**Kick-off: body for a DN 250 throttling pendulum valve**

Etch tool builders need a valve between the process chamber and its turbo pump. It throttles the pump to hold chamber pressure, and isolates it for service. We need the valve's body: the housing that a plate swings across inside, with every face the rest of the valve bolts to. Plan for 600 a year. The valve group will draw the moving parts and covers to suit your layout.

**Must fit**
- ISO-F 250 flanges on both ports, 100 mm from face to face.
- Our existing drive cartridge: 32 mm seat, four M6 on a 60 mm circle.
- A G1/8 air fitting; plant air is 4.5 to 6 bar.
- A heater plate and a thermocouple.

**Targets**
- No more than 490 x 410 mm across the ports' axis, and 15 kg, because it is lifted into a crowded frame.
- With the valve open, nothing may stand in the bore.
- With the plate across the bore, loss of air must leave the pump isolated.
- Closed, it must hold one atmosphere from either port.
- Vacuum down to 1e-5 mbar; venting up to 1.05 bar absolute.
- Walls at 15 to 130 °C, in chlorine, hydrogen bromide, fluorocarbons and oxygen plasma.
- A leaking air seal must show outside the valve before air reaches the vacuum.
- The plate and the gate's seals must come out for cleaning while the body stays bolted in the tool.

**Our shop**
We are a precision machine shop. Use stock drills and reamers, and keep cutter reach inside any closed slot under 160 mm.

**Design reasoning**

**What presses on what**

The flanges set the first load. Twelve M10 bolts at 20 Nm pull about 20 / (0.2 x 0.010) = 10 kN each, so a port can see 120 kN. Vacuum is a smaller load, but it acts on a hollow box with one side open. I design for 1.2 bar absolute, air at 4 to 7 bar and 150 °C, a little beyond the memo.

The gate has to seal a bore of 261 mm, the size that centres an ISO-F 250 ring. Pressing the plate down through its own arm is the simple way. One atmosphere on a 270 mm seal is 5.8 kN, and at the 228 mm arm I arrive at below, that puts 1,300 Nm on the pivot. I prefer a separate ring that clamps the plate against a seat in the back wall, so the arm only positions the plate. Springs of 5 kN push the ring down and air lifts it, so with the plate across the bore, losing air closes the gate. The ring's spigot slides in a 270 mm bore, the same diameter as the gate seal, so gas pressure does not push the ring itself either way.

**Lifting the ring**

Eight separate cylinders would each need 625 N. At 4.5 bar that is 1,390 mm², or 42 mm across, with no margin. An annular piston between 280 and 322 mm takes only 21 mm of radius. Less its eight pins it has 18,820 mm², which gives 7.5 kN at 4 bar against the 5 kN of springs.

The pins carry the lift through the wall between air and vacuum. They are 12.85 mm, in 13 mm reamed guides on a 301 mm circle. Each guide has two closed grooves, 17 mm across and 3.5 mm wide, for AS568-112 O-rings. A 1.5 mm hole leads from between the two seals to a 2.5 mm vent in the cover face. Air that passes the first seal therefore goes outside, through a matching hole in the cover, instead of on to the second.

**Sharing out the 100 mm**

From the collar's top to the back face:

- 20 mm for the flange cover, half of it reaching into the piston chamber
- 6 mm of piston and 8 mm of travel
- 1 mm of air gap
- 17 mm of web, which holds the pin seals
- 24 mm of slot: plate 12, ring flange 8, lift 3, clearance 1
- 24 mm of back wall

The back wall takes the port's M10 holes. They are 20.5 mm deep and flat-bottomed, so 3.5 mm of metal stays between them and the vacuum.

The travel is 3 mm of lift plus 5 mm below the shut position. With the plate out, those 5 mm let the pins push the ring's O-ring out of its bore, and air draws it in again. At the bottom, a piston lying flat would cover the 5 mm air hole, and 4 bar on that hole is only 8 N. Eight bought M4 x 6 socket screws in 316 stainless, sunk in the chamber floor, stand 1 mm proud and keep the gap open.

The cover is held by 24 M6 screws on a 334 mm circle. Port bolts and air together are 133 kN, or 5.6 kN a screw. Twelve screws would carry 11.1 kN each, which is 552 MPa on 20.1 mm² and too near the 640 MPa yield of class 8.8.

**Getting the plate out of the way**

A 284 mm plate covers the seat with a 10 mm land. The pivot goes in the lower right corner, 200 mm across and 110 mm below the bore axis, which makes the arm 228 mm. A swing of 75° then leaves 5 mm between plate and bore. An arm of 180 mm would need 98° just to clear the bore, and the drive's screw circle would lie partly under the rear port's 335 mm flange.

The plate leaves through a mouth in the base, 410 x 23.7 mm, closed by a bonnet. A round room of 163 mm radius holds plate and ring. Where it meets the throat, 54 mm below the axis, it is only 154 mm to each side, while the swinging plate reaches 166 mm to the left. Two reliefs of 110 mm radius widen it to 168.6 mm, and the plate passes that corner with about 2.5 mm to spare. The ring comes out the same way.

The mouth weakens the box. Left free, I estimate that its lips would close by 0.26 mm under vacuum, which would work the bonnet seal at each pump-down. Each lip therefore has six M6 threads and two 6 mm dowel holes, so that the bonnet props it.

**One piece, cut from inside**

Splitting the body across the slot would make the cutting easy, but it adds another long seal in hot etch gas. I keep one piece. Stainless steel in this shape would weigh 13.3 x 7.9 / 2.7 = 39 kg. A casting would save chips, but its pores can leak and they spoil an anodised coat. So the body is milled from stress-relieved 6061-T6 plate and hard anodised against the gases.

The slot is cut from two sides. From the base, two flat-ended pockets go in 110 and 140 mm, with 11.5 mm side radii that suit a 22 mm cutter and leave no sharp corner along the throat's sides. The room and the pockets' ends do keep square corners, which are harder to wipe. Through the bore, a disc cutter of up to 220 mm sweeps the room and the reliefs. The seat lies 0.3 mm below the throat floor, so the disc finishes it all round in one pass. In return, the arm must carry the plate clear of that step.

Back and outline come first, then the throat, then the front and inside, and last the slanted leak holes, which need a jig. Seal faces are lapped before anodising, and seal tracks and sliding walls are polished after it. Large O-rings enter over 30° lead-ins.

The air port sits in the right shoulder. A 4 mm passage runs inside the web and rises through the chamber floor, so no piston seal crosses a hole. The cover face also has four M3 threads for the heater plate and a 2.5 mm thermocouple pocket.

A bought hand valve for at least 7 bar is to be packed with each body; the model's list of pieces still lacks it. It goes in the air line between the control valve and the G1/8 port, away from the hot walls. Shut, it vents the piston, and it takes a padlock. Without it, returning air could lift the ring onto fingers that are freeing it from the lowered pins.

Assembly is short: gauge, anodise and clean the body; drive the eight stop screws from the front with threadlocker; blank the openings, test with helium, bag, and box with the air shut-off.

**Check against the memo**

- **Interfaces:** met on the body. Both ports suit ISO-F 250 at 100 mm face to face; the front port's threads belong in the valve group's cover, which isn't in the model yet. The drive seat, G1/8 port, heater threads and thermocouple pocket are there.
- **Size and mass:** met for the body alone, 440 x 369 mm and 13.3 kg against 490 x 410 mm and 15 kg. The open plate reaches 223 mm past the base, so the buyer must be asked whether the frame has room for the bonnet.
- **Clear bore:** met for body and plate, by 5 mm at the end of a 75° swing. The valve group's ring must keep a 261 mm bore too.
- **Closing without air:** provided for by layout, but tightness isn't shown. The 5 kN of springs give 5,000 / (3.14 x 270) = 5.9 N per mm of gate seal, less the friction of the sliding seals. The valve group and I must work out whether that squeezes the seal enough.
- **One atmosphere, front port:** to be tested for tightness. At 1.2 bar the seat takes 6.9 + 5 = 11.9 kN over 8,600 mm², or only 1.4 MPa.
- **One atmosphere, back port:** missed so far, and a weak spot. The 5.8 kN exceeds the springs, so plate and ring can rise together by up to 3 mm until the piston meets the cover. Pressure still holds plate to ring, but this must be tested. Before release, the arm needs a springy link that lets the plate follow the ring up those 3 mm; plate, ring and lift take 23 of the slot's 24 mm. The model does not have this link. The valve group and I have to work out how soft it can be and still carry the plate clear of the seat's 0.3 mm step.
- **Vacuum and gases:** to be tested, by helium and by exposure of the coat. Venting to 1.05 bar loads the walls less than vacuum does, as it is only 0.04 bar above the air outside.
- **Temperature:** to be tested, with seals and coat hot. Strength is judged at 150 °C, where yield is about 215 MPa.
- **Leak warning:** met by layout at all eight pins, provided that the cover has holes over the vents.
- **Cleaning in place:** missed until the raised piston can be locked. The layout lets plate, ring and gate seals out, provided that the ring can be freed from its pins through the mouth. The padlocked shut-off guards the hands while they free it. Air then holds the pins up while the ring slides out. If it fails, 5 kN of springs can drive them down 8 mm onto fingers in the slot. Before release, the valve needs a mechanical lock that holds the raised piston while hands are in the slot, and that can be set with the ports bolted up. The model does not have this lock. The piston lies under the port's 335 mm flange and its seals sweep the chamber's walls, so a way in from the side that no seal crosses, and that carries the 5 kN, has to be worked out with the cover. The pin and piston seals lie under the cover, so changing them means unbolting the valve.
- **Volume and tooling:** 600 a year is planned on stock drills and reamers, but the machine hours still have to be added up; the deepest throat pocket is 140 mm, under the limit of 160 mm, so reach is met.

The collar and the web that carries it are the most stressed area. The collar's thinnest ring, 270 to 280 mm, has 4,320 mm², so 120 kN gives 28 MPa direct. Bending adds to that: I estimate 110 MPa at its root and 135 MPa in the room's corner, a factor of only 1.6 below yield, with the collar sinking 0.11 mm. That is the price of a thin collar inside an annular piston, and it needs a bolted-up test. Fatigue at the room's square corner, which air loads again at each lift, must be calculated before release.

design.py (build123d, millimetres) builds the pieces and their assembly, and ends with product, the parts list, where each made piece names the folder of its shop programs. Its other words: bodies: what moves as one, the first standing still; joins: how the copies of a body hold; order: each copy with the way it comes from, and how far; part_of: the larger machine; yearly: how many are made in a year; spec: the ratings, loads, sizes and flows of such a product.

FILE: design.py
"""Body of a DN 250 throttling pendulum valve, standing on its bonnet face."""
from collections import namedtuple
from math import cos, pi, radians, sin, tan

from build123d import *


# The body's origin is where the port's axis (z) meets the cover face.
FACE_TO_FACE = 100
COLLAR_H, COLLAR_D = 10, 280  # its top is the second port's seal land
BACK = COLLAR_H - FACE_TO_FACE
ARCH_R = 175
LEFT, RIGHT, BASE = -194, 246, -194
LEFT_NORMAL, RIGHT_NORMAL = 160, 27  # the ways that the two shoulders face
SHOULDER_R = 150
EDGE = 0.5
LEAD, LEAD_ANGLE = 1, 30  # on each edge that a large O-ring passes
LEAD_SLOPE = tan(radians(LEAD_ANGLE))
LEAD_H = LEAD / LEAD_SLOPE

# Tapped and reamed holes, with the diameter of their countersink
Thread = namedtuple("Thread", "d pitch core depth drilled sink")
Reamed = namedtuple("Reamed", "d depth sink")
M3 = Thread(3, 0.5, 2.5, 6, 8, 4)
M4 = Thread(4, 0.7, 3.3, 7.5, 9, 4.5)
M6 = Thread(6, 1, 5, 14, 17, 7.5)
M10 = Thread(10, 1.5, 8.5, 18, 20.5, 11)  # 16 of full thread above the tap's lead; flat-bottomed

# Port: ISO-F 250 to ISO 1609. The bore centres the seal's ring at both ends.
BORE_D = 261
PORT_CIRCLE, PORT_BOLTS = 310, 12  # M10 in the back face
PORT_BOLT_PULL = 10000  # N at 20 Nm

# Annular air cylinder that lifts the sealing ring with 7.5 kN at 4 bar. Its spring side is open to the air.
COVER_SPIGOT = 10  # the flange cover reaches in, and is 20 thick at its M10 threads and spring pockets
PISTON_H, SPRING_FORCE = 6, 5000
LIFT, RELEASE = 3, 5  # travel above the shut plate; and below it, where the pins draw the ring's O-ring out or in
STOP_H = 1  # the sunk stop screws keep this gap for the air under the piston
CHAMBER_D, CHAMBER_ROOT = 322, 2  # the piston's broken edges clear these roots
CHAMBER_FLOOR = -(COVER_SPIGOT + PISTON_H + LIFT + RELEASE + STOP_H)
WEB = 17  # between air and vacuum; it carries the collar and guides the pins
ROOF = CHAMBER_FLOOR - WEB
COVER_CIRCLE, COVER_SCREWS = 334, 24
AIR_PORT = Thread(9.73, 0.907, 8.8, 9, 12, 10.5)  # G1/8 to ISO 228 in the right shoulder
AIR_D, AIR_DEPTH, AIR_ALONG, AIR_Z = 4, 34, 40, ROOF + WEB / 2  # passage within the web
RISER_D, RISER_DEPTH = 5, 11  # from the passage up through the floor, clear of both sliding walls

# Guides for the valve's pins of 12.85, which have 0.1 of play after anodising. The pins bear on two greased lands.
PIN_CIRCLE, PINS = (COLLAR_D + CHAMBER_D) / 2, 8
PIN_GUIDE, FUNNEL_ANGLE = Reamed(13, WEB, 16.5), 120
LIP_D, LIP_H = 13.5, 1.5  # the dry lip on the vacuum side stands clear of the pin
GROOVE_D, GROOVE_W, GROOVE_PITCH = 17, 3.5, 9  # two closed grooves squeeze O-rings AS568-112 by 22%
GROOVE_FLOORS = [ROOF + LIP_H, ROOF + LIP_H + GROOVE_PITCH]
VENT_CIRCLE, VENT_D, VENT_DEPTH = 328, 2.5, 29.5  # leak vents of the pin seals
BLEED_D, BLEED_DEPTH, BLEED_ANGLE, BLEED_Z = 1.5, 10, 40, ROOF + 6.8  # rises from between the grooves to the vent

# Plate slot: a round room for plate and ring, and a throat out to the bonnet.
SLOT_H = 24  # takes a plate of 12, the lift and a ring flange of 8
SEAT, SEAT_EDGE = ROOF - SLOT_H, 1.5  # the shut plate bears on this face
WALL = 12
ROOM_R = ARCH_R - WALL
RELIEF_R, RELIEF_SHIFT, RELIEF_ANGLES = 110, 67, (198, 342)  # where plate and ring pass into the throat
SPIGOT_D, SPIGOT_END = 270, -15  # the sealing ring's O-ring slides here, at the gate seal's diameter
SPIGOT_TOP = SPIGOT_END - (SPIGOT_D - BORE_D) / 2 / LEAD_SLOPE  # a cone from here braces the collar
THROAT_STEPS, THROAT_R = [(228, -84), (207, -54)], 11.5  # right side and end of the pockets for hub and plate
THROAT_LEFT, THROAT_FLOOR = LEFT + WALL, SEAT + 0.3  # the seat lies lower, and is cut in one pass all round
MOUTH = Plane(((THROAT_LEFT + THROAT_STEPS[0][0]) / 2, BASE, (ROOF + THROAT_FLOOR) / 2), (1, 0, 0), (0, -1, 0))
BONNET_SCREWS, BONNET_PITCH, BONNET_ROWS = 6, 80, 57  # M6 in each lip, outside the bonnet's O-ring AS568-277
BONNET_DOWEL = Reamed(6, 10, 7)  # two pins ISO 2338 key each lip to the bonnet, which props the mouth

# Drive seat in the back face: a plate of 284 swings 75 degrees about it to clear the bore.
PIVOT, SHAFT_D, DRIVE_CIRCLE = (200, -110), 32, 60  # the shaft cartridge seals on the face, inside its screws

# Blind holes in the cover face
FIXTURE, FIXTURE_HOLES = Reamed(8, 12, 10), [(-171, -121), (201, -121)]
HEATER_HOLES = [(-186, -26), (201, -26), (201, -160), (-160, -160)]  # M3 for a heater plate
SENSOR_D, SENSOR_DEPTH, SENSOR_HOLE = 2.5, 10, (74, -176)  # thermocouple pocket

# Piston stop: ISO 4762 M4x6 in A4, tightened to 1.2 Nm
SCREW_L, HEAD_D, HEAD_H, HEAD_EDGE, KEY_AF, KEY_DEPTH = 6, 7, 4, 0.4, 3, 2.2
STOP_CIRCLE, STOP_BORE, STOP_SEAT = 309, 8.5, CHAMBER_FLOOR + STOP_H - HEAD_H  # counterbore


def on_circle(d, count, phase=0.5, centre=(0, 0)):
    """Evenly spaced points; the first lies `phase` of a pitch from the x axis."""
    angles = [radians(360 * (i + phase) / count) for i in range(count)]
    return [(centre[0] + d / 2 * cos(a), centre[1] + d / 2 * sin(a)) for a in angles]


def shoulder(x, normal):
    """Where a shoulder leaves the arch, and where it meets the upright side at x."""
    c, s = cos(radians(normal)), sin(radians(normal))
    return (ARCH_R * c, ARCH_R * s), (x, (ARCH_R - x * c) / s)


PORT_HOLES = on_circle(PORT_CIRCLE, PORT_BOLTS)
COVER_HOLES = on_circle(COVER_CIRCLE, COVER_SCREWS)
STOP_HOLES = on_circle(STOP_CIRCLE, PINS)
PIN_HOLES = on_circle(PIN_CIRCLE, PINS, 0)
VENT_HOLES = on_circle(VENT_CIRCLE, PINS, 0)
DRIVE_HOLES = on_circle(DRIVE_CIRCLE, 4, centre=PIVOT)
BONNET_HOLES = [MOUTH.location * at for at in GridLocations(BONNET_PITCH, BONNET_ROWS, BONNET_SCREWS, 2)]
DOWEL_HOLES = [MOUTH.location * at for at in GridLocations(2 * BONNET_PITCH, BONNET_ROWS, 2, 2)]
BLEED_HOLES = [at * Pos(PIN_GUIDE.d / 2, 0, BLEED_Z) * Rot(Y=-90 - BLEED_ANGLE) for at in PolarLocations(PIN_CIRCLE / 2, PINS)]
AIR_INLET = Rot(Z=RIGHT_NORMAL) * Pos(ARCH_R, -AIR_ALONG, AIR_Z) * Rot(Y=90)
RISER_HOLE = tuple((AIR_INLET * Pos(Z=-AIR_DEPTH)).position)[:2]


def outline():
    left_top, left_knee = shoulder(LEFT, LEFT_NORMAL)
    right_top, right_knee = shoulder(RIGHT, RIGHT_NORMAL)
    with BuildSketch() as plan:
        with BuildLine():
            Polyline(left_top, left_knee, (LEFT, BASE), (RIGHT, BASE), right_knee, right_top)
            ThreePointArc(right_top, (0, ARCH_R), left_top)
        make_face()
        fillet(plan.vertices().filter_by_position(Axis.Y, BASE + WALL, 0), SHOULDER_R)
    return plan.sketch


def sunk_hole(hole, angle=90):
    CounterSinkHole(hole.d / 2, hole.sink / 2, hole.depth, angle)


def tapped_hole(thread):
    sunk_hole(thread)
    Hole(thread.core / 2, thread.drilled)


def make_body():
    bore, collar, chamber, spigot, shaft = BORE_D / 2, COLLAR_D / 2, CHAMBER_D / 2, SPIGOT_D / 2, SHAFT_D / 2
    on_back, on_floor = Pos(Z=BACK) * Rot(X=180), Pos(Z=CHAMBER_FLOOR)
    with BuildPart() as body:
        extrude(outline(), amount=BACK, dir=(0, 0, 1))
        chamfer(body.edges().filter_by(Axis.Z).group_by(Axis.Y)[0], EDGE)
        chamfer(body.edges().filter_by(Plane.XY), EDGE)

        # Collar
        with BuildSketch():
            Circle(collar)
        extrude(amount=COLLAR_H)
        top = body.faces().sort_by(Axis.Z)[-1]
        chamfer(top.edges(), LEAD, LEAD_H, reference=top)

        # Piston chamber
        with BuildSketch(Plane.XZ) as section:
            Polygon((collar, 0), (collar, CHAMBER_FLOOR), (chamber, CHAMBER_FLOOR), (chamber, -LEAD_H),
                    (chamber + LEAD, 0), align=None)
            fillet(section.vertices().group_by(Axis.Y)[0], CHAMBER_ROOT)
        revolve(axis=Axis.Z, mode=Mode.SUBTRACT)

        # Port bore, seat, round room and spigot bore
        with BuildSketch(Plane.XZ):
            Polygon((0, BACK), (bore + EDGE, BACK), (bore, BACK + EDGE), (bore, SEAT - SEAT_EDGE / LEAD_SLOPE),
                    (bore + SEAT_EDGE, SEAT), (ROOM_R, SEAT), (ROOM_R, ROOF), (spigot + LEAD, ROOF),
                    (spigot, ROOF + LEAD_H), (spigot, SPIGOT_TOP), (bore, SPIGOT_END), (bore, COLLAR_H - EDGE),
                    (bore + EDGE, COLLAR_H), (0, COLLAR_H), align=None)
        revolve(axis=Axis.Z, mode=Mode.SUBTRACT)

        # Way of the plate out to the bonnet
        for angle in RELIEF_ANGLES:
            with BuildSketch(Plane.XY.offset(SEAT)), PolarLocations(RELIEF_SHIFT, 1, angle):
                Circle(RELIEF_R)
            extrude(amount=SLOT_H, mode=Mode.SUBTRACT)
        for right, end in THROAT_STEPS:
            with BuildSketch(Plane.XZ.offset(-end)), Locations((THROAT_LEFT, THROAT_FLOOR)):
                RectangleRounded(right - THROAT_LEFT, ROOF - THROAT_FLOOR, THROAT_R, align=Align.MIN)
            extrude(amount=end - BASE, mode=Mode.SUBTRACT)

        # Pin guides with their seal grooves and vents
        with Locations(PIN_HOLES), Locations(on_floor):
            sunk_hole(PIN_GUIDE, FUNNEL_ANGLE)
        with BuildSketch(*[Plane.XY.offset(z) for z in GROOVE_FLOORS]), Locations(PIN_HOLES):
            Circle(GROOVE_D / 2)
        extrude(amount=GROOVE_W, mode=Mode.SUBTRACT)
        with BuildSketch(Plane.XY.offset(ROOF)), Locations(PIN_HOLES):
            Circle(LIP_D / 2)
        extrude(amount=LIP_H, mode=Mode.SUBTRACT)
        with Locations(VENT_HOLES):
            Hole(VENT_D / 2, VENT_DEPTH)
        with Locations(BLEED_HOLES):
            Hole(BLEED_D / 2, BLEED_DEPTH)

        # Piston stops and air inlet
        with Locations(STOP_HOLES):
            with Locations(on_floor):
                Hole(STOP_BORE / 2, CHAMBER_FLOOR - STOP_SEAT)
            with Locations(Pos(Z=STOP_SEAT)):
                tapped_hole(M4)
        with Locations(AIR_INLET):
            tapped_hole(AIR_PORT)
            Hole(AIR_D / 2, AIR_DEPTH)
        with Locations(RISER_HOLE), Locations(on_floor):
            Hole(RISER_D / 2, RISER_DEPTH)

        # Cover face
        with Locations(COVER_HOLES):
            tapped_hole(M6)
        with Locations(HEATER_HOLES):
            tapped_hole(M3)
        with Locations(FIXTURE_HOLES):
            sunk_hole(FIXTURE)
        with Locations(SENSOR_HOLE):
            Hole(SENSOR_D / 2, SENSOR_DEPTH)

        # Back face: port flange and drive seat
        with Locations(PORT_HOLES), Locations(on_back):
            tapped_hole(M10)
        with Locations(DRIVE_HOLES), Locations(on_back):
            tapped_hole(M6)
        with BuildSketch(Plane.XZ.offset(-PIVOT[1])), Locations((PIVOT[0], 0)):
            Polygon((0, BACK), (shaft + EDGE, BACK), (shaft, BACK + EDGE), (shaft, THROAT_FLOOR - EDGE / LEAD_SLOPE),
                    (shaft + EDGE, THROAT_FLOOR), (0, THROAT_FLOOR), align=None)
        revolve(axis=Axis((*PIVOT, 0), (0, 0, 1)), mode=Mode.SUBTRACT)

        # Bonnet face
        with Locations(BONNET_HOLES):
            tapped_hole(M6)
        with Locations(DOWEL_HOLES):
            sunk_hole(BONNET_DOWEL)
    return body.part


def make_stop_screw():
    with BuildPart() as screw:
        with BuildSketch():
            Circle(HEAD_D / 2)
        extrude(amount=HEAD_H)
        chamfer(screw.edges().sort_by(Axis.Z)[-1], HEAD_EDGE)
        with BuildSketch():
            Circle(M4.d / 2)
        extrude(amount=-SCREW_L)
        with BuildSketch(Plane.XY.offset(HEAD_H)):
            RegularPolygon(KEY_AF / 2, 6, major_radius=False)
        extrude(amount=-KEY_DEPTH, mode=Mode.SUBTRACT)
    return screw.part


STANDING = Pos(Z=-BASE) * Rot(X=90)
STOP_SCREWS = [f"Stop screw-{i + 1}" for i in range(PINS)]

if __name__ == "__main__":
    stop_screw = make_stop_screw()
    assembly = Compound(children=[
        STANDING * make_body(),  # Body-1
        *[STANDING * Pos(x, y, STOP_SEAT) * stop_screw for x, y in STOP_HOLES],  # Stop screw
    ])

product = {
    "name": "Pendulum valve body DN 250",
    "part_of": "throttling pendulum vacuum valve",
    "yearly": 600,
    "pieces": {
        "Body": {"folder": "body", "material": "aluminium 6061-T6", "finish": "#302f2b hard anodised aluminium"},
        "Stop screw": {"bought": "ISO4762 M4x6", "material": "stainless steel 316", "finish": "stainless steel"},
    },
    "bodies": {"housing": ["Body-1"]},
    "joins": [[screw, "Body-1", "glue"] for screw in STOP_SCREWS],
    "order": [
        {"put": ["Body-1"]},
        {"put": STOP_SCREWS, "from": [0, -1, 0], "travel": 40},
    ],
    "spec": {
        "size": [RIGHT - LEFT, FACE_TO_FACE, ARCH_R - BASE], "grams": 13300,
        "mates": [["Body-1", "ISO-F250 flange", [0, -BACK, -BASE], [0, 1, 0]],
                  ["Body-1", "ISO-F250 flange", [0, -COLLAR_H, -BASE], [0, -1, 0]],  # its threads are in the flange cover
                  ["Body-1", f"PCD {COVER_CIRCLE}"], ["Body-1", f"PCD {DRIVE_CIRCLE}"], ["Body-1", "G1/8"]],
        "vacuum": ["Body-1"], "wetted": ["Body-1"], "meets": ["Cl2", "HBr", "CF4", "O2 plasma"],
        "mbar": 1e-6, "bar": 1.2, "bake_c": 150, "range_c": [10, 150],  # absolute; the air below is gauge
        "flows": [{"of": "process gas", "bar": 1.2, "in": [0, 1 - COLLAR_H, -BASE], "out": [0, -1 - BACK, -BASE],
                   "bore": BORE_D},
                  {"of": "air", "bar": 7, "in": (STANDING * AIR_INLET * Pos(Z=-1)).position,
                   "out": (STANDING * Pos(*RISER_HOLE, CHAMBER_FLOOR - 1)).position, "bore": AIR_D}],
        # The shut plate (1.2 bar within the gate seal, and the springs) on the seat, 7 bar on the chamber floor, and the
        # second port's bolts on the collar; they act all round, and stand here as their resultants
        "loads": [{"on": "Body-1", "newtons": round(0.12 * pi / 4 * SPIGOT_D ** 2 + SPRING_FORCE, -2), "way": [0, 1, 0],
                   "at": [0, -SEAT, -BASE]},
                  {"on": "Body-1", "newtons": 13200, "way": [0, 1, 0], "at": [0, -CHAMBER_FLOOR, -BASE]},
                  {"on": "Body-1", "newtons": PORT_BOLTS * PORT_BOLT_PULL, "way": [0, 1, 0], "at": [0, -COLLAR_H, -BASE]}],
    },
}
